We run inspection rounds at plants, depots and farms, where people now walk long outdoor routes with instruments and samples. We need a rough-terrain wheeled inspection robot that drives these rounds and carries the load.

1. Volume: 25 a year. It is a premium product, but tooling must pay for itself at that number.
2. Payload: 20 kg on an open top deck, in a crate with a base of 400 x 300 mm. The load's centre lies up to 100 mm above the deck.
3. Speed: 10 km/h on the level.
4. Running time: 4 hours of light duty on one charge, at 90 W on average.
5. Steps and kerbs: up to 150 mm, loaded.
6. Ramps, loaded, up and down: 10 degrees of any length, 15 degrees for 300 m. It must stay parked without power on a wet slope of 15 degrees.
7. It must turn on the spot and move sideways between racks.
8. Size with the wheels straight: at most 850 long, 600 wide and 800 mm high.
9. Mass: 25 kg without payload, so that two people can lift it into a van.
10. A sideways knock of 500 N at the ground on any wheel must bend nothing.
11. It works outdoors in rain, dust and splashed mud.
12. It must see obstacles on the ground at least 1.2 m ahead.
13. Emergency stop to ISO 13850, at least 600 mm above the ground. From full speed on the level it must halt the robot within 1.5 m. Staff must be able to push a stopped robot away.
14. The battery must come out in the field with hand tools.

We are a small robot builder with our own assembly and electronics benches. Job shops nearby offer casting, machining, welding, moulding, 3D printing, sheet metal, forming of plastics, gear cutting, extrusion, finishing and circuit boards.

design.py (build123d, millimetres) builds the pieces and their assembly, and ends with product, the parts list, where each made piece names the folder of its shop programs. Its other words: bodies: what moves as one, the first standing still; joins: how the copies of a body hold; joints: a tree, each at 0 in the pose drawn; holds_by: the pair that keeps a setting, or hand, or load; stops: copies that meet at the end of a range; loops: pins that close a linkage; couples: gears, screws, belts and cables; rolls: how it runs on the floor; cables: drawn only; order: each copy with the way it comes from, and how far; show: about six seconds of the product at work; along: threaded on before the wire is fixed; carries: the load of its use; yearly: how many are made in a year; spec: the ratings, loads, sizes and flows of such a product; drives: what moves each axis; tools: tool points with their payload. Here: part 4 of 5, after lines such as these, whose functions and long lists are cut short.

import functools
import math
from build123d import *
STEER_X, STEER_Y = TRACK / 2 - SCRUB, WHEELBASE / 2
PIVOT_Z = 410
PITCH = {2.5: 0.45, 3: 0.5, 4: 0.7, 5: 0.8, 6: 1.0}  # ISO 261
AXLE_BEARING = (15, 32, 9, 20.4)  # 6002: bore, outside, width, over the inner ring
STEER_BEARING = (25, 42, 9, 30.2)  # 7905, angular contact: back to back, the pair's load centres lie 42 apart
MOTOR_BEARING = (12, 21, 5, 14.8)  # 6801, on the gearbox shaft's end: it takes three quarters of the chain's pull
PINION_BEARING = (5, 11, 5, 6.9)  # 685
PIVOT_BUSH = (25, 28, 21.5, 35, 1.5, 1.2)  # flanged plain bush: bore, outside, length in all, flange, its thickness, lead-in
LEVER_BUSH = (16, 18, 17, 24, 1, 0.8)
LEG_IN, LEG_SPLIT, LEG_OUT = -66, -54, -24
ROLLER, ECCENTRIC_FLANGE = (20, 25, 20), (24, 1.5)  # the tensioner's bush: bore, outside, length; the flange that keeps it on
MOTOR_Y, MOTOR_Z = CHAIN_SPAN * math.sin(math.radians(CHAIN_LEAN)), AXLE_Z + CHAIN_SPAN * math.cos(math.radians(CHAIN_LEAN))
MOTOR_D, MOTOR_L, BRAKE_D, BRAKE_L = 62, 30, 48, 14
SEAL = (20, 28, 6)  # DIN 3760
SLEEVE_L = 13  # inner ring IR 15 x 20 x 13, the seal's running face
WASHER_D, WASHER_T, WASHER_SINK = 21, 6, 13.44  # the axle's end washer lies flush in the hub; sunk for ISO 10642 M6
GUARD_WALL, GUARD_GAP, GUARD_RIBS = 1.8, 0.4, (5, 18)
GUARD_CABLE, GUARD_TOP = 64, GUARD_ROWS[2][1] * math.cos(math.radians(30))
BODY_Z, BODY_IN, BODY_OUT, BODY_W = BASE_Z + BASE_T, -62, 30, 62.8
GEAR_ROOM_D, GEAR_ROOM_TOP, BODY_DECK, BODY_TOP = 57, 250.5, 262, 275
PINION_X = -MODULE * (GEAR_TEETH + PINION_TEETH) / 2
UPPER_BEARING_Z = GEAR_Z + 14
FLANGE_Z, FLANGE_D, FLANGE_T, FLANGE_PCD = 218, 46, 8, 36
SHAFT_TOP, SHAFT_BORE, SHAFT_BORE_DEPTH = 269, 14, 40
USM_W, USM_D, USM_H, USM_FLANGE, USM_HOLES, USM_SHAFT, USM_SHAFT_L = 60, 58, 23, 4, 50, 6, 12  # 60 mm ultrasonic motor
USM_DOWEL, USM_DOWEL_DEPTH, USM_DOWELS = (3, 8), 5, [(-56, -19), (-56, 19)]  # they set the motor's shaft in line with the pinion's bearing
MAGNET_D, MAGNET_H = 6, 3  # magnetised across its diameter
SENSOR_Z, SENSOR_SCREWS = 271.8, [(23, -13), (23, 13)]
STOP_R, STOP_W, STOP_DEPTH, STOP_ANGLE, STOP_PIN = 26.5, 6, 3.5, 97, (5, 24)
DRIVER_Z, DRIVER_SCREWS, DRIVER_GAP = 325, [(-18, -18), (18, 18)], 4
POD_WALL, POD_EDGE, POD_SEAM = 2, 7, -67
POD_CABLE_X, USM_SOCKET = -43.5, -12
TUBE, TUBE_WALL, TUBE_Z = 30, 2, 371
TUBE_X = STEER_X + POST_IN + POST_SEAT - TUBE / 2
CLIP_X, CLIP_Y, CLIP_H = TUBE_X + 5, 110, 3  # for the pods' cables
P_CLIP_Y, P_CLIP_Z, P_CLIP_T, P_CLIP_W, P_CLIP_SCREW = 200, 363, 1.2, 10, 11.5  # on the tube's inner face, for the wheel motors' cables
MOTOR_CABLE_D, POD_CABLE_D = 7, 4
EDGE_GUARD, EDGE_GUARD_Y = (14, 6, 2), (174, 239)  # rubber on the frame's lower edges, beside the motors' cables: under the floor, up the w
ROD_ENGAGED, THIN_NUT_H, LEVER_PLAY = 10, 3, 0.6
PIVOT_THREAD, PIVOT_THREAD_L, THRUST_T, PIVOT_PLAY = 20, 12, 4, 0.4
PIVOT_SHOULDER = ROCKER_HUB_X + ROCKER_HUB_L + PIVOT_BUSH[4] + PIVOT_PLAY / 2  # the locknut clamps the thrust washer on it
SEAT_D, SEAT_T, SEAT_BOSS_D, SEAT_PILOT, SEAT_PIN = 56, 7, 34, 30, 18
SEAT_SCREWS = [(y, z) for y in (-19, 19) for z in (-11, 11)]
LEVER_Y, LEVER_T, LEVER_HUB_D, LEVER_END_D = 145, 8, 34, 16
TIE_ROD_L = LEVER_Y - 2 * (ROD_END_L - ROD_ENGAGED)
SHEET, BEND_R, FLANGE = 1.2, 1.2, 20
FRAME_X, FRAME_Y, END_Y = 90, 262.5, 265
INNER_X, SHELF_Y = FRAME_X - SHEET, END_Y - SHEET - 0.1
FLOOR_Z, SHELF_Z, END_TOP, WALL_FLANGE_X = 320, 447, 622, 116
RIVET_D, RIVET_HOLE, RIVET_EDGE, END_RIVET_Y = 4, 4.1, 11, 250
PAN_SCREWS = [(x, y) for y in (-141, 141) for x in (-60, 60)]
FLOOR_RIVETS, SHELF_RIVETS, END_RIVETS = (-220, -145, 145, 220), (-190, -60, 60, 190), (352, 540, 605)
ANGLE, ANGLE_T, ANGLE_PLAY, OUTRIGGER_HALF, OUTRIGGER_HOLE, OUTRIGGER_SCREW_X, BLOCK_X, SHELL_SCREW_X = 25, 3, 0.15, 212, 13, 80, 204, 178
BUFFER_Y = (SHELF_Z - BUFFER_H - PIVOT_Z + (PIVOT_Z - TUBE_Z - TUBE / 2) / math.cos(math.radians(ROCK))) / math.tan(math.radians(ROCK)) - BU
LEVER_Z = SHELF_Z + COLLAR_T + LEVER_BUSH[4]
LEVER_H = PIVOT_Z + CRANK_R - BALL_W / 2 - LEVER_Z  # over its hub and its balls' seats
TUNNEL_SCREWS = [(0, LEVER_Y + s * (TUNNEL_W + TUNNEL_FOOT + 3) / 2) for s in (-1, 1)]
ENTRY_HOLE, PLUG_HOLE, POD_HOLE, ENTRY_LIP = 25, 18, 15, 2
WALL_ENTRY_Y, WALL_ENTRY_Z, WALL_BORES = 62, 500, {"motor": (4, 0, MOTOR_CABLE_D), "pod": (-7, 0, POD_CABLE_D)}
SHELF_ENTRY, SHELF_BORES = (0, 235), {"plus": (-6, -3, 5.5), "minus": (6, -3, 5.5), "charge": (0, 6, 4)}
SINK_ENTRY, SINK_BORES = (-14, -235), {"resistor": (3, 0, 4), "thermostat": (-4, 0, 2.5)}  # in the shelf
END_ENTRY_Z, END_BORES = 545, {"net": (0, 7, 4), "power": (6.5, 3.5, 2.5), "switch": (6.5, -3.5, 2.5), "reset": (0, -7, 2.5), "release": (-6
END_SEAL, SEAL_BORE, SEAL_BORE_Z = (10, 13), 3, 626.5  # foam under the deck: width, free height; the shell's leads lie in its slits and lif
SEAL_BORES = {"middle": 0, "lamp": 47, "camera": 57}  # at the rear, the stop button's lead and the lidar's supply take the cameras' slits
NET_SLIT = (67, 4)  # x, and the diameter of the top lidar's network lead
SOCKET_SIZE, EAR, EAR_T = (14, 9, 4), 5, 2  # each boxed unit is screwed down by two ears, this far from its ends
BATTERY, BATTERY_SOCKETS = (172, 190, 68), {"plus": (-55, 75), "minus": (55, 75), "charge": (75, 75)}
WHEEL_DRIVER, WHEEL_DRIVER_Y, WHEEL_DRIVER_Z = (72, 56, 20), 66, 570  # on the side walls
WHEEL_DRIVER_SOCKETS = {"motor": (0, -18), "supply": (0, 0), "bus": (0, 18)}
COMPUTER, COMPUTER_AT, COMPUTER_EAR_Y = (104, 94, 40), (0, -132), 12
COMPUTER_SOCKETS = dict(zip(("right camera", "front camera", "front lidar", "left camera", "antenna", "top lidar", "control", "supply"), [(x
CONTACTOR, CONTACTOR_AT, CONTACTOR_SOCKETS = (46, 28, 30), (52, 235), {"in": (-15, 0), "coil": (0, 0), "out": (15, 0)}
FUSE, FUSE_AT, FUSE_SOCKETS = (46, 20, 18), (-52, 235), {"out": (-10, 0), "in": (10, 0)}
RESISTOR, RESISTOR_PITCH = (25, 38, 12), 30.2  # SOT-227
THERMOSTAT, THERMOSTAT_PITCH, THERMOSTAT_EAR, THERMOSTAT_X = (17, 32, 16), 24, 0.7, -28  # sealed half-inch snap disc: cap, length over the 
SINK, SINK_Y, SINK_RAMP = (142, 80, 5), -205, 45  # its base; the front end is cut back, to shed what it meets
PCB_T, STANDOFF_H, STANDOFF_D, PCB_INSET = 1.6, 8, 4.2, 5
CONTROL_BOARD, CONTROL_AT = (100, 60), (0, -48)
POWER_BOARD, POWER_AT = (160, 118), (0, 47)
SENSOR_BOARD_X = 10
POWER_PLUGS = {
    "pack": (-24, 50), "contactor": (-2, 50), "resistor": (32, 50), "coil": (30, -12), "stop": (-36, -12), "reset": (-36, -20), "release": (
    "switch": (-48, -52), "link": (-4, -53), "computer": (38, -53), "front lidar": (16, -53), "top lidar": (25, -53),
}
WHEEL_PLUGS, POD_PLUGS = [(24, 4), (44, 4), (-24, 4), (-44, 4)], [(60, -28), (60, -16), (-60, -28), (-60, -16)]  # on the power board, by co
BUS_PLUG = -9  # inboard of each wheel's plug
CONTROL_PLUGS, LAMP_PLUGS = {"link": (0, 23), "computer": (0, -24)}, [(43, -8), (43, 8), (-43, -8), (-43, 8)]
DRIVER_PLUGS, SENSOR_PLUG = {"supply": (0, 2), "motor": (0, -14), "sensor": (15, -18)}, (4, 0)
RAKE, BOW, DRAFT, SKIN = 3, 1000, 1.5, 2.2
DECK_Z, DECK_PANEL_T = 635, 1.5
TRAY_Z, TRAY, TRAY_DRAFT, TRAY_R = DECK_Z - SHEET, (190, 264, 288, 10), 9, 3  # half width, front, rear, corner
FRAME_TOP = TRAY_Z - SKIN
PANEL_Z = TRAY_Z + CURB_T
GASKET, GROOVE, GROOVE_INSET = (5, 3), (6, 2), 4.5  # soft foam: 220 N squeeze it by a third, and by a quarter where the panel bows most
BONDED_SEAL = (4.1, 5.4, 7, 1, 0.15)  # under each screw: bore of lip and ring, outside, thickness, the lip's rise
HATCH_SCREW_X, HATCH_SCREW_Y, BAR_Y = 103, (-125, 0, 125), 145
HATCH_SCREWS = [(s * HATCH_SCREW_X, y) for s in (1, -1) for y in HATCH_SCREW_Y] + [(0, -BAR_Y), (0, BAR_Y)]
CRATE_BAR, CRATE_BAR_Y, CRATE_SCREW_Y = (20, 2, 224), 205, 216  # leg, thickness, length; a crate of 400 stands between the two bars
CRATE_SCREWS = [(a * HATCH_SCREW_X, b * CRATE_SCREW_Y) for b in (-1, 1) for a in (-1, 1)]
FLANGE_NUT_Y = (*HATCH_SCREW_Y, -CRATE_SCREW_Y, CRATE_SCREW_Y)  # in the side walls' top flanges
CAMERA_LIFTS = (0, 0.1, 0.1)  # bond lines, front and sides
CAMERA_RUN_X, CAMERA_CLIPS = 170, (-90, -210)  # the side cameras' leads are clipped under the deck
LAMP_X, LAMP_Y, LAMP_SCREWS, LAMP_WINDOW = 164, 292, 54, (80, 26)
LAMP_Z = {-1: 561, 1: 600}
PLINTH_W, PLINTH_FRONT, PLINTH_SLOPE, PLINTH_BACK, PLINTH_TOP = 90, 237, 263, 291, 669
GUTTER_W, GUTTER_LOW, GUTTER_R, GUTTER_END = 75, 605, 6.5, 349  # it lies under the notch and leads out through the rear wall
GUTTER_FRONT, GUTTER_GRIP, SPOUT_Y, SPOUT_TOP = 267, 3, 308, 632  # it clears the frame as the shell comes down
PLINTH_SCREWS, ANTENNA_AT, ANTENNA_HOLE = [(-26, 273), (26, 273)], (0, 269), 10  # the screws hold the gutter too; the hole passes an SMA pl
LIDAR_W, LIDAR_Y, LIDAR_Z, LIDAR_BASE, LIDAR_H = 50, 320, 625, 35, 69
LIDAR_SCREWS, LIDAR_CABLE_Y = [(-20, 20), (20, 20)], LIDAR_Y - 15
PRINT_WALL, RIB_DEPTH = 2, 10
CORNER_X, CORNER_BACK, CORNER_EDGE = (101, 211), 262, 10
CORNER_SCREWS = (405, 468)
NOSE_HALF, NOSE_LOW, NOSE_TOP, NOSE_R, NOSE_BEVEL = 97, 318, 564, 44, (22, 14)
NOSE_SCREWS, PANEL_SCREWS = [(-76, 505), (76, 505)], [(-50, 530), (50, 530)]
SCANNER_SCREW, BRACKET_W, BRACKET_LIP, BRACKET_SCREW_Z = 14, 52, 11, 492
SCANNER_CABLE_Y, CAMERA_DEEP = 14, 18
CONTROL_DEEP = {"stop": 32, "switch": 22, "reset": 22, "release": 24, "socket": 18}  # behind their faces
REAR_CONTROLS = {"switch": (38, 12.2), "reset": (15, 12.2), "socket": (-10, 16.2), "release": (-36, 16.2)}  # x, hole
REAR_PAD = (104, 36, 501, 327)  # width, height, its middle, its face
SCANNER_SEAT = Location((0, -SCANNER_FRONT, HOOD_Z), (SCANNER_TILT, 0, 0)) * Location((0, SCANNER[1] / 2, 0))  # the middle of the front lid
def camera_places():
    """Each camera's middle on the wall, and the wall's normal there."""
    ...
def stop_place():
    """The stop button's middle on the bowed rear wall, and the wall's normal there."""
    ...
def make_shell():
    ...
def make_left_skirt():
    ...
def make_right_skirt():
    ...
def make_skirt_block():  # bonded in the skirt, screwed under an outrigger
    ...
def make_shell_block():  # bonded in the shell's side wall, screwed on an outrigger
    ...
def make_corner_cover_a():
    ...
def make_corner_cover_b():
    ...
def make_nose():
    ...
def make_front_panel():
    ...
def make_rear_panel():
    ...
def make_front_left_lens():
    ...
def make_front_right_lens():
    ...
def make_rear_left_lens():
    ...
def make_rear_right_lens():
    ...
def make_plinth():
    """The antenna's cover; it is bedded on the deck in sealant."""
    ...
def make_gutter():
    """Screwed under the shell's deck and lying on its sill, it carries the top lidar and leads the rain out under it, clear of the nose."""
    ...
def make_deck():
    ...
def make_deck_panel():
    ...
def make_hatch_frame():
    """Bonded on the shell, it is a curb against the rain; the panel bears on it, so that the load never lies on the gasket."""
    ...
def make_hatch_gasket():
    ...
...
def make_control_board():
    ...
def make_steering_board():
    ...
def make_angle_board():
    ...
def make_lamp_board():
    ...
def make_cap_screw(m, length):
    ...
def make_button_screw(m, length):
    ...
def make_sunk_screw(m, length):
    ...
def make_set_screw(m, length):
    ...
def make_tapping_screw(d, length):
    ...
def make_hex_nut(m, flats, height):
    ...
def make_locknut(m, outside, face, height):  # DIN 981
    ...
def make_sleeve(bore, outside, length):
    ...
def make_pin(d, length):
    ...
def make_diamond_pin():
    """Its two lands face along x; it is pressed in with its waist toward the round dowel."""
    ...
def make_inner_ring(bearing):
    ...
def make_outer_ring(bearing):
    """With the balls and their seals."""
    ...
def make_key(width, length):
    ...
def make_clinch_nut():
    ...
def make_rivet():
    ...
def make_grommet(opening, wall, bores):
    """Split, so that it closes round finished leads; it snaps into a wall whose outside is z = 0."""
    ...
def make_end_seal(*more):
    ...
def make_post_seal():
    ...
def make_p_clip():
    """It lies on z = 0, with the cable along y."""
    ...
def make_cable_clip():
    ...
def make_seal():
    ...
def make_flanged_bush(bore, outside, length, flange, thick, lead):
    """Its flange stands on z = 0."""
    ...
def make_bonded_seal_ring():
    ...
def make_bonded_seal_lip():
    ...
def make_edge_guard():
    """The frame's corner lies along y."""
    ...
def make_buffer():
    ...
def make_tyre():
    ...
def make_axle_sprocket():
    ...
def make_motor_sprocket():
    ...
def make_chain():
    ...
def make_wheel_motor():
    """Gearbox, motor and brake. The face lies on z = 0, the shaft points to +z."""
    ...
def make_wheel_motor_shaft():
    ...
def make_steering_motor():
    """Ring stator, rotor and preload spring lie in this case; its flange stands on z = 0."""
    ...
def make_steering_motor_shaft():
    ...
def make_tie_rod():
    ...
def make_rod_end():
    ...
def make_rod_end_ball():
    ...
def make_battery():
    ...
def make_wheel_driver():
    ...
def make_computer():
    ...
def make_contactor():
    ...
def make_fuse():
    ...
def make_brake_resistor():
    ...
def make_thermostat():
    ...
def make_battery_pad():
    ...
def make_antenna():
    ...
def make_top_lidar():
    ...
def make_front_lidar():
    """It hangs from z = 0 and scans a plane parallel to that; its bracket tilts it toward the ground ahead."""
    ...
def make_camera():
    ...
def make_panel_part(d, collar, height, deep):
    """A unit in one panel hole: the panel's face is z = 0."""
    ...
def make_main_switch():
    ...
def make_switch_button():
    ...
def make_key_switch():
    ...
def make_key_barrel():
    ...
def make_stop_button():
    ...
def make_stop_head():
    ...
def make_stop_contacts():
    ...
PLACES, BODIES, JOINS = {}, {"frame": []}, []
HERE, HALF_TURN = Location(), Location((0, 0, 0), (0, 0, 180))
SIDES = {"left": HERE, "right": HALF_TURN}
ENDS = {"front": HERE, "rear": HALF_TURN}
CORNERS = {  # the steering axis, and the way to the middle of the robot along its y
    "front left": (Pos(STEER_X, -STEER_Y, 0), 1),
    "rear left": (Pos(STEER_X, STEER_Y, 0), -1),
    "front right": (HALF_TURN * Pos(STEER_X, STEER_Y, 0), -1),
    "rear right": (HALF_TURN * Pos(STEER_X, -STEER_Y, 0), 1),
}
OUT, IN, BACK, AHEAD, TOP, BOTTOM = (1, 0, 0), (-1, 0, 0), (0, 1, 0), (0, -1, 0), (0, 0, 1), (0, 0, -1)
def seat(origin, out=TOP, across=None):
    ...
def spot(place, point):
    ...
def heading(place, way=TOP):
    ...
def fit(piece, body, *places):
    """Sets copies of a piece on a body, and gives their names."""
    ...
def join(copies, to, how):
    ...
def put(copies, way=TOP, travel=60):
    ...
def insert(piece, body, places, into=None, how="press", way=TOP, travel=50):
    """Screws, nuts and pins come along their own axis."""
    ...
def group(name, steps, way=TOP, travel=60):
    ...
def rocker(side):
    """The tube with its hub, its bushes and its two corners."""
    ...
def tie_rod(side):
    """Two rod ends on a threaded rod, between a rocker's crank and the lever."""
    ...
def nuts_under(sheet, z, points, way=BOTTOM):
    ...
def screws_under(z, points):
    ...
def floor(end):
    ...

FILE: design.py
def heat_sink():
    """The leads go on at the bench, and their terminals are potted in silicone."""
    at = Pos(0, SINK_Y, FLOOR_Z)
    steps = [
        put(fit("Heat sink", "frame", at)),
        insert("Brake resistor", "frame", [at]),
        insert("Button screw M4x8", "frame", [at * Pos(x, y, EAR_T) for x, y in RESISTOR_SCREWS]),
        insert("Thermostat", "frame", [at * Pos(THERMOSTAT_X, 0, 0)]),
        insert("Cap screw M3x6", "frame", [at * Pos(x, y, THERMOSTAT_EAR) for x, y in THERMOSTAT_SCREWS]),
    ]
    return group("heat sink", steps, BOTTOM) + [insert("Button screw M4x10", "frame", [at * seat((x, y, -SINK[2]), BOTTOM) for x, y in SINK_SCREWS])]


def edge_guards():
    floors = {-1: ["Front floor-1"], 1: ["Floor-1"]}
    places = [(floors[s * (1 if side == "left" else -1)], at * Pos(FRAME_X, s * sum(EDGE_GUARD_Y) / 2, FLOOR_Z)) for side, at in SIDES.items() for s in (-1, 1)]
    return [insert("Edge guard", "frame", [place], sheet, "glue", (0.7, 0, -0.7), 20) for sheet, place in places]


def battery_pan():
    sheet, battery = fit("Battery pan", "frame", Pos(0, 0, FLOOR_Z)), fit("Battery", "frame", Pos(0, 0, FLOOR_Z))
    steps = [
        put(sheet),
        nuts_under(sheet, FLOOR_Z - SHEET, STRAP_SCREWS),
        put(battery),
        insert("Battery pad", "frame", [Pos(0, 0, FLOOR_Z + BATTERY[2])], battery, "glue"),
        insert("Battery strap", "frame", [Pos(0, 0, FLOOR_Z)], travel=90),
        insert("Button screw M4x8", "frame", [Pos(x, y, FLOOR_Z + SHEET) for x, y in STRAP_SCREWS]),
    ]
    return group("battery", steps, BOTTOM, 90) + [screws_under(FLOOR_Z - SHEET, PAN_SCREWS)]

def wheel_driver_place(sx, sy):
    return seat((sx * INNER_X, sy * WHEEL_DRIVER_Y, WHEEL_DRIVER_Z), (-sx, 0, 0), (0, -sx, 0))


def side_wall(side):
    at, sx = SIDES[side], 1 if side == "left" else -1
    sheet = fit("Side wall" if sx > 0 else "Right side wall", "frame", at)
    steps = [
        put(sheet),
        insert("Clinch nut M4", "frame", [at * seat((HATCH_SCREW_X, y, FRAME_TOP - SHEET), BOTTOM) for y in FLANGE_NUT_Y], sheet, travel=10),
        insert("Clinch nut M4", "frame", [at * seat((INNER_X, s * END_RIVET_Y, z), IN) for s in (-1, 1) for z in CORNER_SCREWS], sheet, travel=10),
        insert("Clinch nut M4", "frame", [at * seat((FRAME_X, y, z), OUT) for y, z in WHEEL_DRIVER_SCREWS], sheet, travel=10),
        insert("Wheel driver", "frame", [wheel_driver_place(sx, sy) for sy in (-1, 1)]),
        insert("Button screw M4x8", "frame", [at * seat((INNER_X - EAR_T, y, z), IN) for y, z in WHEEL_DRIVER_SCREWS]),
        insert("Wall grommet", "frame", [at * seat((FRAME_X, s * WALL_ENTRY_Y, WALL_ENTRY_Z), OUT, (0, s, 0)) for s in (-1, 1)], sheet, "snap", travel=15),
        insert("Axle seat", "frame", [at * seat((FRAME_X, 0, PIVOT_Z), OUT, TOP)]),
        insert("Button screw M5x8", "frame", [at * seat((INNER_X, y, PIVOT_Z + z), IN) for y, z in SEAT_SCREWS]),
    ]
    return group(f"{side} wall", steps, heading(at, OUT), 130)


def rivets(x, points):
    return [insert("Blind rivet", "frame", [at * seat((x, y, z), OUT) for y, z in points], travel=15) for at in SIDES.values()]


def shelf():
    sheet, under, boards = fit("Shelf", "frame", Pos(0, 0, SHELF_Z)), SHELF_Z - SHEET, SHELF_Z - SHEET + STANDOFF_H
    stands = lambda piece, point, z=SHELF_Z: insert(piece, "frame", [Pos(*point, z)])
    return [
        put(sheet),
        nuts_under(sheet, under, OUTRIGGER_SCREWS + UNIT_SCREWS + TUNNEL_SCREWS),
        insert("Standoff M3x8", "frame", [Pos(x, y, under) for x, y in STANDOFFS], sheet, way=BOTTOM, travel=15),
        insert("Shelf grommet", "frame", [Pos(*SHELF_ENTRY, SHELF_Z)], sheet, "snap", travel=15),
        insert("Resistor grommet", "frame", [Pos(*SINK_ENTRY, SHELF_Z)], sheet, "snap", travel=15),
        stands("Stud collar", (0, LEVER_Y)),
        stands("Computer", COMPUTER_AT),
        stands("Contactor", CONTACTOR_AT),
        stands("Main fuse", FUSE_AT),
        insert("Button screw M4x8", "frame", [Pos(x, y, SHELF_Z + EAR_T) for x, y in UNIT_SCREWS]),
        insert("Button screw M4x6", "frame", [seat((x, y, under), BOTTOM) for x, y in COLLAR_SCREWS]),
        stands("Power board", POWER_AT, boards),
        stands("Control board", CONTROL_AT, boards),
        insert("Cap screw M3x6", "frame", [Pos(x, y, boards + PCB_T) for x, y in STANDOFFS]),
    ]


def front_lidar(plate):
    lidar = [
        put(fit("Lidar bracket", "frame", HERE)),
        insert("Front lidar", "frame", [SCANNER_SEAT], way=BOTTOM),
        insert("Cap screw M3x6", "frame", [SCANNER_SEAT * Pos(s * SCANNER_SCREW, 0, SHEET) for s in (-1, 1)]),
    ]
    return [
        insert("Clinch nut M4", "frame", [seat((x, SHEET - END_Y, z), BACK) for x, z in BRACKET_SCREWS], plate, travel=10),
        *group("front lidar", lidar, AHEAD),
        insert("Button screw M4x6", "frame", [seat((x, -END_Y - SHEET, z), AHEAD) for x, z in BRACKET_SCREWS], travel=15),
        put(fit("Front panel", "frame", HERE), AHEAD, 110),
    ]


def rear_controls():
    on = {name: HALF_TURN * seat((x, -REAR_PAD[3], REAR_PAD[2]), AHEAD, OUT) for name, (x, _) in REAR_CONTROLS.items()}
    nuts = lambda piece, *names: insert(piece, "frame", [on[name] * Pos(0, 0, -PRINT_WALL - 2.5) for name in names], way=BOTTOM, travel=30)
    steps = [
        put(fit("Rear panel", "frame", HALF_TURN)),
        put(fit("Main switch", "frame", on["switch"]) + fit("Switch button", "main switch", on["switch"]), BACK),
        put(fit("Push button", "frame", on["reset"]) + fit("Push button cap", "reset button", on["reset"]), BACK),
        nuts("Switch nut", "switch", "reset"),
        put(fit("Key switch", "frame", on["release"]) + fit("Key switch barrel", "release key", on["release"]), BACK),
        insert("Charging socket", "frame", [on["socket"]]),
        nuts("Socket nut", "socket", "release"),
    ]
    return group("rear panel", steps, BACK)


def end_plate(end):
    at = ENDS[end]
    plate = fit("End plate" if end == "front" else "Rear end plate", "frame", at)
    steps = [
        put(plate),
        insert("End grommet", "frame", [at * seat((0, -END_Y, END_ENTRY_Z), AHEAD, OUT)], plate, "snap", travel=15),
        *(front_lidar(plate) if end == "front" else rear_controls()),
        put(fit("Nose", "frame", at), heading(at, AHEAD), 110),
        insert("Tapping screw 3.5x13", "frame", [at * seat((x, SHEET - END_Y, z), BACK) for x, z in NOSE_SCREWS + PANEL_SCREWS]),
    ]
    return group(f"{end} end", steps, heading(at, AHEAD)) + [screws_under(NOSE_LOW, [spot(at, (x, -y, 0))[:2] for x, y in FOOT_SCREWS])]


def frame():
    axle = fit("Pivot axle", "frame", seat((0, 0, PIVOT_Z), OUT, TOP))
    steps = floor("front") + side_wall("left") + floor("rear") + [put(axle, IN, 130)] + side_wall("right") + rivets(FRAME_X, [(y, FLOOR_Z + RIVET_EDGE) for y in FLOOR_RIVETS])
    steps += [insert("Dowel 5x32", "frame", [seat((s * (FRAME_X + SEAT_PIN), -16, PIVOT_Z), BACK) for s in (1, -1)], axle)]
    steps += edge_guards() + heat_sink()
    steps += group("shelf", shelf(), BACK, 2 * FRAME_Y + 20) + rivets(FRAME_X, [(y, SHELF_Z - RIVET_EDGE) for y in SHELF_RIVETS])
    for end, at in ENDS.items():
        angle = fit("Outrigger", "frame", at * Pos(0, BUFFER_Y - OUTRIGGER_HOLE, SHELF_Z))
        steps += [put(angle, OUT, 340), insert("Button screw M4x8", "frame", [at * Pos(s * OUTRIGGER_SCREW_X, BUFFER_Y, SHELF_Z + ANGLE_T) for s in (1, -1)])]
        steps += [insert("Buffer", "frame", [at * Pos(s * TUBE_X, BUFFER_Y, SHELF_Z) for s in (1, -1)], way=BOTTOM)]
        steps += [insert("Nut M6", "frame", [at * Pos(s * TUBE_X, BUFFER_Y, SHELF_Z + ANGLE_T) for s in (1, -1)])]
    on_stud, lever = lambda z: Pos(0, LEVER_Y, LEVER_Z + z), fit("Lever", "lever", Pos(0, LEVER_Y, LEVER_Z))
    steps += [
        insert("Lever stud", "frame", [Pos(0, LEVER_Y, FLOOR_Z + SHEET)], travel=140),
        insert("Button screw M6x12", "frame", [seat((0, LEVER_Y, FLOOR_Z), BOTTOM)]),
        {"group": "lever", "steps": [put(lever), insert("Lever bush", "lever", [on_stud(0) * Rot(180, 0, 0)], lever)]},
        {"put": ["@lever"], "path": [[0, 0, 22], [300, 0, 0]]},
        insert("End washer", "frame", [on_stud(LEVER_H + LEVER_PLAY)]),
        insert("Countersunk screw M6x16", "frame", [on_stud(LEVER_H + LEVER_PLAY + WASHER_T)]),
        {"put": fit("Lever tunnel", "frame", Pos(0, LEVER_Y, SHELF_Z)), "path": [[0, 0, 45], [0, 12, 0], [0, 0, 160]]},
        insert("Button screw M4x8", "frame", [Pos(x, y, SHELF_Z + PRINT_WALL) for x, y in TUNNEL_SCREWS]),
    ]
    for s in (-1, 1):
        bar = fit("Deck bar", "frame", Pos(0, s * BAR_Y, FRAME_TOP))
        steps += group(f"deck bar {s + 2}", [put(bar), nuts_under(bar, FRAME_TOP - SHEET, [(0, s * BAR_Y)])])
    steps += rivets(FRAME_X, [(s * BAR_Y, BAR_RIVET_Z) for s in (-1, 1)]) + end_plate("front") + end_plate("rear")
    for side in ("Side wall-1", "Right side wall-1"):
        join(["Shelf-1", "End plate-1", "Rear end plate-1"], [side], "glue")
    join(["Lever tunnel-1"], ["Shelf-1"], "glue")
    return steps + rivets(FRAME_X + SHEET, [(s * END_RIVET_Y, z) for s in (-1, 1) for z in END_RIVETS])


def lower_covers():
    steps = []
    for corner, (at, hand) in CORNERS.items():
        sx, sy = (math.copysign(1, v) for v in list(at.position)[:2])
        cover = fit(f"Corner cover {'A' if hand > 0 else 'B'}", "frame", ENDS[corner.split()[0]])
        steps += [{"put": cover, "path": [[7 * sx, 0, 0], [0, 100 * sy, 0]]}]
        steps += [insert("Button screw M4x20", "frame", [seat((sx * (CORNER_X[0] + PRINT_WALL), sy * END_RIVET_Y, z), (sx, 0, 0)) for z in CORNER_SCREWS])]
    for side, at in SIDES.items():
        skirt, blocks = fit(f"{side.capitalize()} skirt", "frame", HERE), [at * Pos(BLOCK_X, s * BUFFER_Y, SHELF_Z) for s in (-1, 1)]
        steps += group(f"{side} skirt", [put(skirt), insert("Skirt block", "frame", blocks, skirt, "glue", IN)], heading(at, OUT))
        steps += [insert("Tapping screw 3.5x13", "frame", [block * Pos(0, 0, ANGLE_T) for block in blocks])]
    return steps


def shell():
    skin = fit("Shell", "frame", HERE)
    steps = [put(skin), *(insert(piece, "frame", [Pos(0, 0, TRAY_Z)], skin, "glue") for piece in ("Hatch frame", "Deck"))]
    for end, sy in (("Front", -1), ("Rear", 1)):
        for side, sx in (("left", 1), ("right", -1)):
            board = seat((sx * LAMP_X, sy * (LAMP_Y - PCB_T), LAMP_Z[sy]), (0, sy, 0), OUT)
            steps += [
                put(join(fit(f"{end} {side} lens", "frame", HERE), skin, "glue"), (0, sy, 0)),
                insert("Lamp board", "frame", [board], way=BOTTOM),
                insert("Tapping screw 2.2x6.5", "frame", [board * seat((x, y, 0), BOTTOM) for x, y in LAMP_HOLES]),
            ]
    steps += [insert(f"{name} camera", "frame", [seat(at + out * lift, out)], skin, "glue") for name, lift, (at, out) in zip(("Front", "Side", "Side"), CAMERA_LIFTS, camera_places())]
    at, out = stop_place()
    plinth, stop = fit("Plinth", "frame", HERE), seat(at + out * 0.02, out)
    steps += [
        put(fit("Stop button", "frame", stop) + fit("Stop button head", "stop button", stop), heading(stop)),
        insert("Stop button nut", "frame", [stop * Pos(0, 0, -SKIN - 6.14)], way=BOTTOM, travel=20),
        insert("Stop contacts", "frame", [stop], way=BOTTOM, travel=20),
        *(insert(piece, "frame", [Pos(0, s * (FRAME_Y - END_SEAL[0] / 2), FRAME_TOP)], skin, "glue", BOTTOM) for piece, s in (("End seal", -1), ("Rear end seal", 1))),
        insert("Cable clip", "frame", [seat((sx * CAMERA_RUN_X, y, FRAME_TOP), BOTTOM, OUT) for sx in (1, -1) for y in CAMERA_CLIPS], skin, "glue"),
        *(insert("Shell block", "frame", [shell_block_place(sx, sy) for sy in (-1, 1)], skin, "glue", IN, 30) for sx in (1, -1)),
    ]
    mast = [put(join(plinth, ["Deck-1"], "glue")), insert("Antenna", "frame", [Pos(0, PLINTH_SLOPE + 10, PLINTH_TOP - PRINT_WALL)], plinth, "glue", (0, -0.4, -0.9), 45)]
    return steps + [
        put(fit("Gutter", "frame", HERE), BACK, 100),  # in through the rear wall, at the bench and before any lead is in its way
        *group("plinth", mast),
        insert("Tapping screw 3.5x16", "frame", [seat((x, y, FRAME_TOP - GUTTER_GRIP), BOTTOM) for x, y in PLINTH_SCREWS]),
        insert("Top lidar", "frame", [Pos(0, LIDAR_Y, LIDAR_Z)]),  # its leads drop through the gutter, inside the shell
        insert("Cap screw M3x10", "frame", [seat((x, LIDAR_Y + y, LIDAR_Z - 6), BOTTOM) for x, y in LIDAR_SCREWS]),
    ]


def shell_block_place(sx, sy):
    """The rake sets the drafted wall a little further out at the rear."""
    x = SHELL_SCREW_X + sy * BUFFER_Y * math.tan(math.radians(RAKE)) * math.tan(math.radians(DRAFT))
    return seat((sx * x, sy * BUFFER_Y, SHELF_Z + ANGLE_T), TOP, (sx, 0, 0))


def shell_fixings():
    screws = lambda sx: fit("Tapping screw 3.5x13", "frame", *(shell_block_place(sx, sy) * seat((0, 0, -ANGLE_T), BOTTOM) for sy in (-1, 1)))
    return [{"put": screws(sx), "path": [[0, 0, -160], [120 * sx, 0, 0]]} for sx in (1, -1)]


def hatch():
    top = PANEL_Z + DECK_PANEL_T
    seals = [Pos(x, y, top) for x, y in HATCH_SCREWS]
    return [
        insert("Hatch gasket", "frame", [Pos(0, 0, PANEL_Z - GROOVE[1])], ["Hatch frame-1"], "glue"),
        insert("Deck panel", "frame", [Pos(0, 0, PANEL_Z)]),
        *(put(fit("Bonded seal ring", "frame", place) + fit("Bonded seal lip", "frame", place)) for place in seals),
        insert("Button screw M4x12", "frame", [place * Pos(0, 0, BONDED_SEAL[3]) for place in seals]),
    ]


def crate_bars():
    """Bedded on the deck in sealant; their screws reach the frame's walls."""
    bars = fit("Crate bar", "frame", *(at * Pos(0, CRATE_BAR_Y, DECK_Z) for at in ENDS.values()))
    seals = [Pos(x, y, DECK_Z + CRATE_BAR[1]) for x, y in CRATE_SCREWS]
    return [
        put(join(bars, ["Deck-1"], "glue")),
        *(put(fit("Bonded seal ring", "frame", place) + fit("Bonded seal lip", "frame", place)) for place in seals),
        insert("Button screw M4x12", "frame", [place * Pos(0, 0, BONDED_SEAL[3]) for place in seals]),
    ]


def running_gear():
    steps = []
    for side, at in SIDES.items():
        steps += group(f"{side} rocker", rocker(side), heading(at, OUT), 90)
        steps += [insert(piece, "frame", [at * seat((PIVOT_SHOULDER + x, 0, PIVOT_Z), OUT)]) for piece, x in (("Thrust washer", 0), ("Locknut KM4", THRUST_T))]
    return steps + tie_rod("left") + tie_rod("right")


# Threads in metal take medium threadlocker; the chains and the steering gears are greased.
ORDER = frame() + running_gear() + lower_covers() + group("shell", shell(), TOP, 240) + shell_fixings() + battery_pan() + hatch() + crate_bars()


def placed(name, piece):
    return [place * piece for place in PLACES[name]]


if __name__ == "__main__":
    assembly = Compound(children=[
        *placed("Pivot axle", make_pivot_axle()),  # Pivot axle
        *placed("Floor", make_floor()),  # Floor
        *placed("Front floor", make_front_floor()),  # Front floor
        *placed("Edge guard", make_edge_guard()),  # Edge guard
        *placed("Wheel driver", make_wheel_driver()),  # Wheel driver
        *placed("Side wall", make_side_wall()),  # Side wall
        *placed("Right side wall", make_right_side_wall()),  # Right side wall
        *placed("Wall grommet", make_grommet(ENTRY_HOLE, SHEET, WALL_BORES.values())),  # Wall grommet
        *placed("Axle seat", make_axle_seat()),  # Axle seat
        *placed("Shelf", make_shelf()),  # Shelf
        *placed("Shelf grommet", make_grommet(ENTRY_HOLE, SHEET, SHELF_BORES.values())),  # Shelf grommet
        *placed("Resistor grommet", make_grommet(PLUG_HOLE, SHEET, SINK_BORES.values())),  # Resistor grommet
        *placed("Stud collar", make_stud_collar()),  # Stud collar
        *placed("Computer", make_computer()),  # Computer
        *placed("Contactor", make_contactor()),  # Contactor
        *placed("Main fuse", make_fuse()),  # Main fuse
        *placed("Brake resistor", make_brake_resistor()),  # Brake resistor
        *placed("Thermostat", make_thermostat()),  # Thermostat
        *placed("Heat sink", make_heat_sink()),  # Heat sink
        *placed("Power board", make_power_board()),  # Power board
        *placed("Control board", make_control_board()),  # Control board
        *placed("Outrigger", make_outrigger()),  # Outrigger
        *placed("Buffer", make_buffer()),  # Buffer
        *placed("Lever", make_lever()),  # Lever
        *placed("Lever stud", make_lever_stud()),  # Lever stud
        *placed("Lever bush", make_flanged_bush(*LEVER_BUSH)),  # Lever bush
        *placed("Lever tunnel", make_lever_tunnel()),  # Lever tunnel
        *placed("End washer", make_end_washer()),  # End washer
        *placed("Deck bar", make_deck_bar()),  # Deck bar
        *placed("End plate", make_end_plate()),  # End plate
        *placed("Rear end plate", make_rear_end_plate()),  # Rear end plate
        *placed("End grommet", make_grommet(ENTRY_HOLE, SHEET, END_BORES.values())),  # End grommet
        *placed("Lidar bracket", make_lidar_bracket()),  # Lidar bracket
        *placed("Front lidar", make_front_lidar()),  # Front lidar
        *placed("Front panel", make_front_panel()),  # Front panel
        *placed("Nose", make_nose()),  # Nose
        *placed("Rear panel", make_rear_panel()),  # Rear panel
        *placed("Stop button", make_stop_button()),  # Stop button
        *placed("Stop button head", make_stop_head()),  # Stop button head
        *placed("Stop contacts", make_stop_contacts()),  # Stop contacts
        *placed("Main switch", make_main_switch()),  # Main switch
        *placed("Switch button", make_switch_button()),  # Switch button
        *placed("Push button", make_main_switch()),  # Push button
        *placed("Push button cap", make_switch_button()),  # Push button cap
        *placed("Key switch", make_key_switch()),  # Key switch
        *placed("Key switch barrel", make_key_barrel()),  # Key switch barrel
        *placed("Charging socket", make_panel_part(16, 19, 4, CONTROL_DEEP["socket"])),  # Charging socket
        *placed("Battery pan", make_battery_pan()),  # Battery pan
        *placed("Battery", make_battery()),  # Battery
        *placed("Battery pad", make_battery_pad()),  # Battery pad
        *placed("Battery strap", make_battery_strap()),  # Battery strap
        *placed("Rocker hub", make_rocker_hub()),  # Rocker hub
        *placed("Rocker tube", make_rocker_tube()),  # Rocker tube
        *placed("Cable clip", make_cable_clip()),  # Cable clip
        *placed("P-clip", make_p_clip()),  # P-clip
        *placed("Crush sleeve", make_crush_sleeve()),  # Crush sleeve
        *placed("Clamp plate", make_clamp_plate()),  # Clamp plate
        *placed("Pivot bush", make_flanged_bush(*PIVOT_BUSH)),  # Pivot bush
        *placed("Thrust washer", make_thrust_washer()),  # Thrust washer
        *placed("Pod base", make_pod_base()),  # Pod base
        *placed("Pod body", make_pod_body()),  # Pod body
        *placed("Steering shaft", make_steering_shaft()),  # Steering shaft
        *placed("Pinion", make_pinion()),  # Pinion
        *placed("Steering motor", make_steering_motor()),  # Steering motor
        *placed("Steering motor shaft", make_steering_motor_shaft()),  # Steering motor shaft
        *placed("Leg plate A", make_leg_plate_a()),  # Leg plate A
        *placed("Leg case A", make_leg_case_a()),  # Leg case A
        *placed("Axle", make_axle()),  # Axle
        *placed("Wheel motor", make_wheel_motor()),  # Wheel motor
        *placed("Wheel motor shaft", make_wheel_motor_shaft()),  # Wheel motor shaft
        *placed("Motor sprocket", make_motor_sprocket()),  # Motor sprocket
        *placed("Axle sprocket", make_axle_sprocket()),  # Axle sprocket
        *placed("Chain", make_chain()),  # Chain
        *placed("Chain roller", make_sleeve(*ROLLER)),  # Chain roller
        *placed("Chain eccentric", make_chain_eccentric()),  # Chain eccentric
        *placed("Chain guide A", make_chain_guide_a()),  # Chain guide A
        *placed("Chain guide B", make_chain_guide_b()),  # Chain guide B
        *placed("Shaft seal", make_seal()),  # Shaft seal
        *placed("Seal sleeve", make_sleeve(AXLE_BEARING[0], SEAL[0], SLEEVE_L)),  # Seal sleeve
        *placed("Leg top", make_leg_top()),  # Leg top
        *placed("Stop pin", make_pin(*STOP_PIN)),  # Stop pin
        *placed("Diamond pin", make_diamond_pin()),  # Diamond pin
        *placed("Lower guard", make_lower_guard()),  # Lower guard
        *placed("Upper guard", make_upper_guard()),  # Upper guard
        *placed("Cable grip", make_grommet(PLUG_HOLE, GUARD_WALL, [(0, 0, MOTOR_CABLE_D)])),  # Cable grip
        *placed("Rim", make_rim()),  # Rim
        *placed("Hub", make_hub()),  # Hub
        *placed("Tyre", make_tyre()),  # Tyre
        *placed("Steering gear", make_steering_gear()),  # Steering gear
        *placed("Magnet", make_pin(MAGNET_D, MAGNET_H)),  # Magnet
        *placed("Angle board", make_angle_board()),  # Angle board
        *placed("Post", make_post()),  # Post
        *placed("Board spacer", make_sleeve(3.2, 6, DRIVER_GAP)),  # Board spacer
        *placed("Steering board", make_steering_board()),  # Steering board
        *placed("Pod cover", make_pod_cover()),  # Pod cover
        *placed("Inner pod cover", make_inner_pod_cover()),  # Inner pod cover
        *placed("Post seal", make_post_seal()),  # Post seal
        *placed("Pod grommet", make_grommet(POD_HOLE, POD_WALL, [(0, 0, POD_CABLE_D)])),  # Pod grommet
        *placed("Leg plate B", make_leg_plate_b()),  # Leg plate B
        *placed("Leg case B", make_leg_case_b()),  # Leg case B
        *placed("Tie rod", make_tie_rod()),  # Tie rod
        *placed("Rod end", make_rod_end()),  # Rod end
        *placed("Rod end ball", make_rod_end_ball()),  # Rod end ball
        *placed("Corner cover A", make_corner_cover_a()),  # Corner cover A
        *placed("Corner cover B", make_corner_cover_b()),  # Corner cover B
        *placed("Left skirt", make_left_skirt()),  # Left skirt
        *placed("Skirt block", make_skirt_block()),  # Skirt block
        *placed("Right skirt", make_right_skirt()),  # Right skirt
        *placed("Shell", make_shell()),  # Shell
        *placed("Shell block", make_shell_block()),  # Shell block
        *placed("End seal", make_end_seal()),  # End seal
        *placed("Rear end seal", make_end_seal(NET_SLIT)),  # Rear end seal
        *placed("Deck", make_deck()),  # Deck
        *placed("Front left lens", make_front_left_lens()),  # Front left lens
        *placed("Lamp board", make_lamp_board()),  # Lamp board
        *placed("Front right lens", make_front_right_lens()),  # Front right lens
        *placed("Rear left lens", make_rear_left_lens()),  # Rear left lens
        *placed("Rear right lens", make_rear_right_lens()),  # Rear right lens
        *placed("Front camera", make_camera()),  # Front camera
        *placed("Side camera", make_camera()),  # Side camera
        *placed("Plinth", make_plinth()),  # Plinth
        *placed("Antenna", make_antenna()),  # Antenna
        *placed("Gutter", make_gutter()),  # Gutter
        *placed("Top lidar", make_top_lidar()),  # Top lidar
        *placed("Hatch frame", make_hatch_frame()),  # Hatch frame
        *placed("Hatch gasket", make_hatch_gasket()),  # Hatch gasket
        *placed("Deck panel", make_deck_panel()),  # Deck panel
        *placed("Crate bar", make_crate_bar()),  # Crate bar
        *placed("Bearing 685 inner ring", make_inner_ring(PINION_BEARING)),  # Bearing 685 inner ring
        *placed("Bearing 685 outer ring", make_outer_ring(PINION_BEARING)),  # Bearing 685 outer ring
        *placed("Bearing 6002 inner ring", make_inner_ring(AXLE_BEARING)),  # Bearing 6002 inner ring
        *placed("Bearing 6002 outer ring", make_outer_ring(AXLE_BEARING)),  # Bearing 6002 outer ring
        *placed("Bearing 6801 inner ring", make_inner_ring(MOTOR_BEARING)),  # Bearing 6801 inner ring
        *placed("Bearing 6801 outer ring", make_outer_ring(MOTOR_BEARING)),  # Bearing 6801 outer ring
        *placed("Bearing 7905 inner ring", make_inner_ring(STEER_BEARING)),  # Bearing 7905 inner ring
        *placed("Bearing 7905 outer ring", make_outer_ring(STEER_BEARING)),  # Bearing 7905 outer ring
        *placed("Blind rivet", make_rivet()),  # Blind rivet
        *placed("Bonded seal ring", make_bonded_seal_ring()),  # Bonded seal ring
        *placed("Bonded seal lip", make_bonded_seal_lip()),  # Bonded seal lip
        *placed("Button screw M3x6", make_button_screw(3, 6)),  # Button screw M3x6
        *placed("Button screw M3x8", make_button_screw(3, 8)),  # Button screw M3x8
        *placed("Button screw M4x6", make_button_screw(4, 6)),  # Button screw M4x6
        *placed("Button screw M4x8", make_button_screw(4, 8)),  # Button screw M4x8
        *placed("Button screw M4x10", make_button_screw(4, 10)),  # Button screw M4x10
        *placed("Button screw M4x12", make_button_screw(4, 12)),  # Button screw M4x12
        *placed("Button screw M4x20", make_button_screw(4, 20)),  # Button screw M4x20
        *placed("Button screw M5x8", make_button_screw(5, 8)),  # Button screw M5x8
        *placed("Button screw M5x10", make_button_screw(5, 10)),  # Button screw M5x10
        *placed("Button screw M6x12", make_button_screw(6, 12)),  # Button screw M6x12
        *placed("Cap screw M3x6", make_cap_screw(3, 6)),  # Cap screw M3x6
        *placed("Cap screw M3x10", make_cap_screw(3, 10)),  # Cap screw M3x10
        *placed("Cap screw M4x10", make_cap_screw(4, 10)),  # Cap screw M4x10
        *placed("Cap screw M4x35", make_cap_screw(4, 35)),  # Cap screw M4x35
        *placed("Cap screw M5x12", make_cap_screw(5, 12)),  # Cap screw M5x12
        *placed("Cap screw M5x16", make_cap_screw(5, 16)),  # Cap screw M5x16
        *placed("Cap screw M5x30", make_cap_screw(5, 30)),  # Cap screw M5x30
        *placed("Cap screw M6x20", make_cap_screw(6, 20)),  # Cap screw M6x20
        *placed("Cap screw M6x45", make_cap_screw(6, 45)),  # Cap screw M6x45
        *placed("Clinch nut M4", make_clinch_nut()),  # Clinch nut M4
        *placed("Countersunk screw M4x12", make_sunk_screw(4, 12)),  # Countersunk screw M4x12
        *placed("Countersunk screw M6x16", make_sunk_screw(6, 16)),  # Countersunk screw M6x16
        *placed("Dowel 3x8", make_pin(*USM_DOWEL)),  # Dowel 3x8
        *placed("Dowel 4x10", make_pin(4, 10)),  # Dowel 4x10
        *placed("Dowel 5x32", make_pin(5, 32)),  # Dowel 5x32
        *placed("Key 4x4x16", make_key(4, 16)),  # Key 4x4x16
        *placed("Key 5x5x16", make_key(5, 16)),  # Key 5x5x16
        *placed("Key 5x5x20", make_key(5, 20)),  # Key 5x5x20
        *placed("Key 6x6x12", make_key(6, 12)),  # Key 6x6x12
        *placed("Locknut KM4", make_locknut(20, 32, 26, 6)),  # Locknut KM4
        *placed("Locknut KM5", make_locknut(25, 38, 32, 7)),  # Locknut KM5
        *placed("Nut M6", make_hex_nut(6, 10, 5.2)),  # Nut M6
        *placed("Set screw M3x3", make_set_screw(3, 3)),  # Set screw M3x3
        *placed("Socket nut", make_hex_nut(16, 19, 2.5)),  # Socket nut
        *placed("Standoff M3x8", make_sleeve(3, STANDOFF_D, STANDOFF_H)),  # Standoff M3x8
        *placed("Stop button nut", make_sleeve(22, 29, 6)),  # Stop button nut
        *placed("Switch nut", make_hex_nut(12, 15, 2.5)),  # Switch nut
        *placed("Tapping screw 2.2x6.5", make_tapping_screw(2.2, 6.5)),  # Tapping screw 2.2x6.5
        *placed("Tapping screw 2.9x9.5", make_tapping_screw(2.9, 9.5)),  # Tapping screw 2.9x9.5
        *placed("Tapping screw 3.5x13", make_tapping_screw(3.5, 13)),  # Tapping screw 3.5x13
        *placed("Tapping screw 3.5x16", make_tapping_screw(3.5, 16)),  # Tapping screw 3.5x16
        *placed("Thin nut M6", make_hex_nut(6, 10, THIN_NUT_H)),  # Thin nut M6
    ])


BEND = 3.2  # radius, in diameters
# From the clip on the rocker to the guard: long enough for any steering angle, and outboard of the frame, which it passes as the rocker rises.
LOOP = [(164, 155, 295), (108, 155, 295), (108, 264, 295), (102, 264, 246)]
LOOP_Z, LOOP_FOOT, MOTOR_RUN_Z = 335, 236, 391
GAP_Y = 279  # between the frame's ends and the shell
BOARD_TOP = SHELF_Z - SHEET + STANDOFF_H + PCB_T


def cable(d, *way, finish="black rubber"):
    """Straights joined by bends. A body's name among the corners says that those after it lie on that body."""
    body, corners, through = "frame", [], []
    for item in way:
        if isinstance(item, str):
            body = item
        else:
            corners.append((body, Vector(*item)))
    legs = [(b - a).normalized() for (_, a), (_, b) in zip(corners, corners[1:])]
    for (body, at), into, onward in zip(corners, legs[:1] + legs, legs + legs[-1:]):
        back = BEND * d * math.tan(math.radians(into.get_angle(onward)) / 2)
        for point, ahead in ((at - into * back, into), (at + onward * back, onward))[: 1 + (back > 0.1)]:
            through.append([body, [round(v, 1) + 0.0 for v in point], [round(v, 3) + 0.0 for v in ahead]])
    return {"d": d, "finish": finish, "through": through}


def on(at, place, z, aside=0):
    return at[0] + place[0] + aside, at[1] + place[1], z


def over(point, z):
    return point[0], point[1], z


def bridge(start, z, end):
    """Up from one socket, across at z, and down into another."""
    return start, over(start, z), over(end, z), end


def power_plug(name, aside=0):
    return on(POWER_AT, POWER_PLUGS[name], BOARD_TOP, aside)


def socket(at, size, place, floor=SHELF_Z, aside=0):
    return on(at, place, floor + size[2] + SOCKET_SIZE[2], aside)


def end_entry(sy, name, y):
    """A point in line with a bore of the front or the rear grommet."""
    x, z, _ = END_BORES[name]
    return -sy * x, sy * y, END_ENTRY_Z + z


def from_entry(sy, name, end):
    """In through the grommet, and down into a socket."""
    outside = end_entry(sy, name, GAP_Y)
    return outside, end_entry(sy, name, END_Y - 25), over(end, outside[2]), end

def from_seal(x, sy, z, end, start=GAP_Y):
    """In through the foam under the deck, down to z, and into a socket."""
    return (x, sy * start, SEAL_BORE_Z), (x, sy * (END_Y - 25), SEAL_BORE_Z), (x, sy * (END_Y - 70), z), over(end, z), end


def supply_cables():
    pack = lambda name: socket((0, 0), BATTERY, BATTERY_SOCKETS[name], FLOOR_Z)
    fuse = lambda name: socket(FUSE_AT, FUSE, FUSE_SOCKETS[name])
    contactor = lambda name: socket(CONTACTOR_AT, CONTACTOR, CONTACTOR_SOCKETS[name])
    riser = lambda name, z: on(SHELF_ENTRY, SHELF_BORES[name], z)
    behind = {name: (-x, REAR_PAD[3] - CONTROL_DEEP[name], REAR_PAD[2]) for name, (x, _) in REAR_CONTROLS.items()}
    from_panel = lambda name: (behind[name], (behind[name][0], behind[name][1] - 14, behind[name][2]))
    (at, out), live = stop_place(), {"finish": "red rubber"}

    def slack(name, y, z):
        """A loop behind the battery, long enough to plug it in while it stands on the ground."""
        x = BATTERY_SOCKETS[name][0]
        return pack(name), over(pack(name), 420), (x, 248, 420), (x, 248, z), (x, y, z), (SHELF_BORES[name][0], y, z), riser(name, z)

    def to_sink(name, run_x, z, x, high):
        """Along the shelf, down through it, and onto a part on the heat sink."""
        plug, entry = power_plug(name), on(SINK_ENTRY, SINK_BORES[name], z)
        return plug, over(plug, z), (run_x, plug[1] - 20, z), (run_x, entry[1], z), entry, over(entry, 410), (x, SINK_Y, 370), (x, SINK_Y, FLOOR_Z + high)

    return [
        cable(5.5, *slack("plus", 180, 332), riser("plus", 490), over(fuse("in"), 490), fuse("in"), **live),
        cable(5.5, *slack("minus", 180, 332), riser("minus", 510), over(power_plug("pack", -3.6), 510), power_plug("pack", -3.6)),
        cable(4, *from_panel("socket"), end_entry(1, "socket", GAP_Y + 4), end_entry(1, "socket", 256), riser("charge", END_ENTRY_Z - 25), *slack("charge", 200, 345)[::-1]),
        cable(5.5, *bridge(fuse("out"), 518, power_plug("pack", 3.6)), **live),
        cable(5.5, *bridge(power_plug("contactor", -3.6), 518, contactor("in")), **live),
        cable(5.5, *bridge(contactor("out"), 510, power_plug("contactor", 3.6)), **live),
        cable(3, *bridge(contactor("coil"), 526, power_plug("coil"))),
        cable(4, *to_sink("resistor", 76, 485, 0, RESISTOR[2] - 2)),
        cable(2.5, *to_sink("thermostat", -68, 478, THERMOSTAT_X, THERMOSTAT[2])),
        cable(3, at - out * CONTROL_DEEP["stop"], at - out * (CONTROL_DEEP["stop"] + 10), *from_seal(-SEAL_BORES["camera"], 1, 598, power_plug("stop"), GAP_Y - 4)),
        *(cable(2.5, *from_panel(name), *from_entry(1, name, power_plug(name))) for name in ("switch", "reset", "release")),
        cable(1.5, *bridge(power_plug("link"), 478, on(CONTROL_AT, CONTROL_PLUGS["link"], BOARD_TOP))),  # a ribbon
    ]


def corner_cables():
    cables = []
    for k, (corner, (at, hand)) in enumerate(CORNERS.items()):
        (sx, sy), rocker = (math.copysign(1, v) for v in list(at.position)[:2]), f"{corner.split()[1]} rocker"
        here, local = lambda x, y, z: (sx * x, sy * y, z), lambda x, y, z: spot(at, (x, y, z))
        driver = lambda name, off=0: spot(wheel_driver_place(sx, sy), (*WHEEL_DRIVER_SOCKETS[name], WHEEL_DRIVER[2] + SOCKET_SIZE[2] + off))
        feed, can = on(POWER_AT, WHEEL_PLUGS[k], BOARD_TOP), on(POWER_AT, WHEEL_PLUGS[k], BOARD_TOP, sx * BUS_PLUG)
        motor_y, pod_y = (WALL_ENTRY_Y + WALL_BORES[name][0] for name in ("motor", "pod"))
        guard, clip_x = (LEG_IN - GUARD_CABLE, hand * MOTOR_Y), TUBE_X - TUBE / 2 - P_CLIP_T - MOTOR_CABLE_D / 2
        to_rocker = [over(driver("motor", 23), WALL_ENTRY_Z), here(clip_x, motor_y, WALL_ENTRY_Z), rocker, here(clip_x, motor_y, MOTOR_RUN_Z), here(clip_x, P_CLIP_Y, MOTOR_RUN_Z)]
        loop = [here(clip_x, P_CLIP_Y, LOOP_Z), *(here(*p) for p in LOOP), f"{corner} leg", local(*guard, LOOP_FOOT), local(*guard, MOTOR_Z + MOTOR_D / 2)]
        plug = {name: (BODY_IN + DRIVER_GAP + PCB_T, y, DRIVER_Z + z) for name, (y, z) in DRIVER_PLUGS.items()}
        pod, crest = on(POWER_AT, POD_PLUGS[k], BOARD_TOP), TUBE_Z + TUBE / 2 + CLIP_H
        to_wall = [over(pod, WALL_ENTRY_Z), here(72, pod_y, WALL_ENTRY_Z), here(131, pod_y, WALL_ENTRY_Z)]
        along_tube = [here(102, pod_y, crest), here(CLIP_X, pod_y, crest), here(CLIP_X, 140, crest), here(STEER_X + POD_CABLE_X, 165, crest - 3), local(POD_CABLE_X, 0, crest - 10)]
        usm, sensor = (PINION_X + USM_SOCKET, 0), (SENSOR_BOARD_X + SENSOR_PLUG[0], 0)
        cables += [
            cable(5.5, feed, over(feed, 512), driver("supply", 45 if sy < 0 else 35), driver("supply")),
            cable(3, can, over(can, 530), driver("bus", 54 if sy < 0 else 44), driver("bus")),
            cable(MOTOR_CABLE_D, driver("motor"), driver("motor", 23), *to_rocker, *loop),
            cable(POD_CABLE_D, pod, *to_wall, rocker, *along_tube, local(POD_CABLE_X, *plug["supply"][1:]), local(*plug["supply"])),
            cable(2.8, rocker, *(local(*p) for p in (plug["motor"], (usm[0], *plug["motor"][1:]), over(usm, BODY_TOP + USM_H + 4)))),
            cable(2, rocker, *(local(*p) for p in (plug["sensor"], (-52, *plug["sensor"][1:]), (-44, 12, 307), (-9, 12, 300.6), over(sensor, 289), over(sensor, SENSOR_Z + PCB_T)))),
        ]
        lamp, lit = here(LAMP_X, LAMP_Y - PCB_T, LAMP_Z[sy]), on(CONTROL_AT, LAMP_PLUGS[k], BOARD_TOP)
        cables.append(cable(2.5, lamp, here(LAMP_X, GAP_Y, lamp[2]), here(SEAL_BORES["lamp"] + 40, GAP_Y - 4, 608), *from_seal(sx * SEAL_BORES["lamp"], sy, 606, lit)))
    return cables


def sensor_cables():
    computer = lambda name: socket(COMPUTER_AT, COMPUTER, COMPUTER_SOCKETS[name])
    scanner = lambda x, z: spot(SCANNER_SEAT, (x, SCANNER_CABLE_Y, z))
    (front, ahead), *sides = camera_places()
    cables = [
        cable(3.5, *bridge(power_plug("computer"), 504, computer("supply"))),
        cable(2.5, *bridge(on(CONTROL_AT, CONTROL_PLUGS["computer"], BOARD_TOP), 502, computer("control"))),
        cable(2, (*ANTENNA_AT, PLINTH_TOP - PRINT_WALL - 6), (*ANTENNA_AT, SEAL_BORE_Z), *from_seal(0, 1, 602, computer("antenna"))[1:]),
        cable(3, front - ahead * CAMERA_DEEP, front - ahead * (CAMERA_DEEP + 14), (30, -GAP_Y, 596), *from_seal(0, -1, 590, computer("front camera"))),
    ]
    for name, d, x, slit, ends in (("net", 4, -2, NET_SLIT[0], computer), ("power", 2.5, 3, SEAL_BORES["camera"], power_plug)):
        cables.append(cable(d, scanner(x, 0), scanner(x, 12), (x, -300, END_ENTRY_Z - 20), *from_entry(-1, name, ends("front lidar"))))
        under = GUTTER_LOW - 5 * d
        cables.append(cable(d, (x, LIDAR_CABLE_Y, LIDAR_Z), (x, LIDAR_CABLE_Y, under), (slit, GAP_Y + 12, under), *from_seal(slit, 1, 590 + x, ends("top lidar"), GAP_Y + 12)))
    for name, sx, (at, out) in zip(("left", "right"), (1, -1), sides):
        clipped = [(sx * CAMERA_RUN_X, y, FRAME_TOP - CLIP_H - 0.1) for y in (-40, -240)]
        way = from_seal(sx * SEAL_BORES["camera"], -1, 590, computer(f"{name} camera"))
        cables.append(cable(3, at - out * CAMERA_DEEP, at - out * (CAMERA_DEEP + 20), *clipped, (sx * (CAMERA_RUN_X - 60), -GAP_Y, SEAL_BORE_Z - 3), *way))
    return cables


def made(material, finish, *names, **more):
    return {name: {"folder": name.lower().replace(" ", "_"), "material": material, "finish": finish, **more} for name in names}


def bought(what, material, finish, grams, threads=(), **more):
    return {"bought": what, "material": material, "finish": finish, "grams": grams, **({"threads": list(threads)} if threads else {}), **more}


def thread(d, start, end, male=False, pitch=None):
    return {"male": male, "d": d, "pitch": pitch or PITCH[d], "from": list(start), "to": list(end)}


def tapped_under(points, d, depth):
    return [thread(d, (x, y, 0), (x, y, depth)) for x, y in points]


def standard_parts():
    codes = {"Cap screw": "ISO4762", "Button screw": "ISO7380", "Countersunk screw": "ISO10642", "Set screw": "ISO4026", "Tapping screw": "TAPPING", "Dowel": "ISO2338", "Thin nut": "ISO4035", "Nut": "ISO4032", "Clinch nut": "CLINCH", "Standoff": "STANDOFF"}
    sized = {name: name.rsplit(" ", 1) for name in PLACES if " " in name}
    bright = lambda kind, size: {"finish": "zinc steel"} if "screw" in kind and (kind, size) != ("Button screw", "M4x12") else {}
    return {name: {"bought": f"{codes[kind]} {size}", **bright(kind, size)} for name, (kind, size) in sized.items() if kind in codes}


WHITE, NAVY, CREAM, DARK = "#d4d4d2 paint", "#1c3159 paint", "#dedad0 paint", "#4a4a48 paint"
AL, SHEET_AL, STEEL = "aluminium 6061-T6", "aluminium 5052-H32", "alloy steel 42CrMo4"
GEARMOTOR = "brushless gear motor 24 V 100 W, two planetary stages 13:1, wound for 443 rpm at the shaft, 12 N m peak, shaft 12 x 40, Hall sensors, encoder, spring-applied brake 0.4 N m, 24 V 6 W"
USM = "ring ultrasonic motor 60 mm, 130 V 40 kHz, 9 nF a phase, feedback electrode, 0.6 N m rated, 1.2 N m peak, 100 rpm, holds by friction"
ROD_END, STOP = "female rod end M6, right-hand, bore 6, 6.8 kN", "mushroom stop button IEC 60947-5-5, 22 mm, twist release, 2 NC, short body, sealed contacts IP65"
SWITCH, BUTTON = "panel push button 12 mm, latching, flush, 36 V 2 A, IP67, potted lead", "panel push button 12 mm, momentary, flush, 36 V 2 A, IP67, potted lead"
KEY_SWITCH, SEAL_M4 = "panel key switch 16 mm, spring return, 1 NO, 36 V 2 A, IP67, potted lead", "bonded seal M4, 4.1 x 7 x 1, nitrile, self-centring"
CAMERA = "flush wide-angle camera for an 18.5 mm hole, USB, 5 V 1 W"
PIECES = {
    **made("ASA", "#d4d4d2 plastic", "Shell", "Left skirt", "Right skirt", "Hatch frame"),
    **made("PA12", WHITE, "Corner cover A", "Corner cover B", "Nose", "Front panel", "Rear panel", "Plinth", "Gutter"),
    **made("PA12", NAVY, "Pod cover", "Inner pod cover"),
    **made("PA12", "#45423f paint", "Upper guard", "Lower guard"),
    **made("PA12", "white plastic", "Skirt block", "Shell block", "Lever tunnel", "Chain guide A", "Chain guide B"),
    **made("resin", "#3553a8 plastic", "Front left lens", "Front right lens", "Rear left lens", "Rear right lens"),
    **made(SHEET_AL, DARK, "Deck", "Deck panel"),
    **made(SHEET_AL, "aluminium", "Side wall", "Right side wall", "Floor", "Front floor", "Battery pan", "Shelf", "End plate", "Rear end plate", "Deck bar", "Battery strap", "Lidar bracket", "Clamp plate"),
    **made("aluminium 6063-T6", "aluminium", "Rocker tube", "Outrigger"),
    **made("aluminium 6063-T6", "black anodised aluminium", "Heat sink", "Crate bar"),
    **made(AL, CREAM, "Leg plate A", "Leg plate B", "Leg case A", "Leg case B", "Leg top"),
    **made(AL, "#c4c4c4 paint", "Rim"),
    **made(AL, "aluminium", "Hub", "Pod base", "Pod body", "Post", "Rocker hub", "Thrust washer", "Axle seat", "Lever", "Stud collar", "Crush sleeve", "Chain eccentric"),
    **made("foam", "black", "Hatch gasket"),
    **made("aluminium 7075-T6", "aluminium", "Steering shaft", threads=[thread(25, (0, 0, UPPER_BEARING_Z + STEER_BEARING[2] + 1 - FLANGE_Z), (0, 0, SHAFT_TOP - FLANGE_Z), True, 1.5)]),
    **made("aluminium 7075-T6", "aluminium", "Pivot axle", "Lever stud", "End washer"),
    **made(STEEL, "blackened steel", "Axle", "Steering gear", "Pinion"),
    **made("FR4", "green", "Power board", "Control board", "Steering board", "Angle board", "Lamp board"),
    **standard_parts(),
    **{f"Bearing {size} {ring} ring": {"bought": f"BEARING {size}"} for size in ("6002", "6801", "685") for ring in ("inner", "outer")},
    **{f"Bearing 7905 {ring} ring": bought("angular contact ball bearing 7905 A-2RS, 30 degrees, 25 x 42 x 9, C0 5.1 kN", "bearing steel", "steel", grams) for ring, grams in (("inner", 14), ("outer", 28))},
    **{f"Key {w}x{w}x{length}": bought(f"parallel key DIN6885 A {w} x {w} x {length}, steel C45", "steel C45", "steel", round(0.0074 * w * w * length, 1)) for w, length in ((4, 16), (5, 16), (5, 20), (6, 12))},
    "Tie rod": {"bought": f"ROD M6x{TIE_ROD_L}"},
    "Stop pin": bought("hardened dowel pin 5 m6 x 24, steel, ISO 8734", "bearing steel", "steel", 3.7),
    "Diamond pin": bought("hardened diamond locating pin, shank 4 m6 x 4.5, head 2.98 x 3.5, steel", "bearing steel", "steel", 0.55),
    "Cable clip": bought("self-adhesive cable clip for 4 mm, nylon", "PA6", "black plastic", 0.4),
    "Magnet": {"bought": "MAGNET 6x3"},
    "Locknut KM5": bought("bearing locknut KM5, M25 x 1.5, self-locking", "zinc steel", "zinc steel", 25, [thread(25, (0, 0, 0), (0, 0, 7), pitch=1.5)]),
    "Locknut KM4": bought("bearing locknut KM4, M20 x 1, self-locking", "zinc steel", "zinc steel", 19, [thread(20, (0, 0, 0), (0, 0, 6), pitch=1)]),
    "Board spacer": bought("round spacer M3 x 4, bore 3.2, outside 6, nylon", "PA6", "white plastic", 0.09),
    "Blind rivet": bought("closed-end rivet ISO 15973, 4 x 8, set blind", "aluminium", "aluminium", 0.4, set=True),
    "Wall grommet": bought("split cable grommet for a 25 mm hole, leads of 7 and 4 mm, IP54", "rubber EPDM", "black rubber", 4),
    "Shelf grommet": bought("split cable grommet for a 25 mm hole, three leads of 4 to 5.5 mm, IP54", "rubber EPDM", "black rubber", 4),
    "End grommet": bought("split cable grommet for a 25 mm hole, six leads of 2.5 to 4 mm, unused bores plugged, IP54", "rubber EPDM", "black rubber", 4),
    "Resistor grommet": bought("split cable grommet for an 18 mm hole, leads of 4 and 2.5 mm, IP54", "rubber EPDM", "black rubber", 2.2),
    "Pod grommet": bought("split cable grommet for a 15 mm hole, lead of 4 mm, IP54", "rubber EPDM", "black rubber", 1.7),
    "Cable grip": bought("split strain relief grommet for an 18 mm hole, lead of 7 mm", "rubber EPDM", "black rubber", 2.2),
    "P-clip": bought("nylon P-clip 7 mm, 10 wide, M4, black", "PA6", "black plastic", 0.7),
    "Post seal": bought("self-adhesive closed-cell foam tape 5 x 2", "foam", "black", 0.2),
    **dict.fromkeys(("End seal", "Rear end seal"), bought("self-adhesive closed-cell foam strip 10 x 13, slit for leads", "foam", "black", 3)),
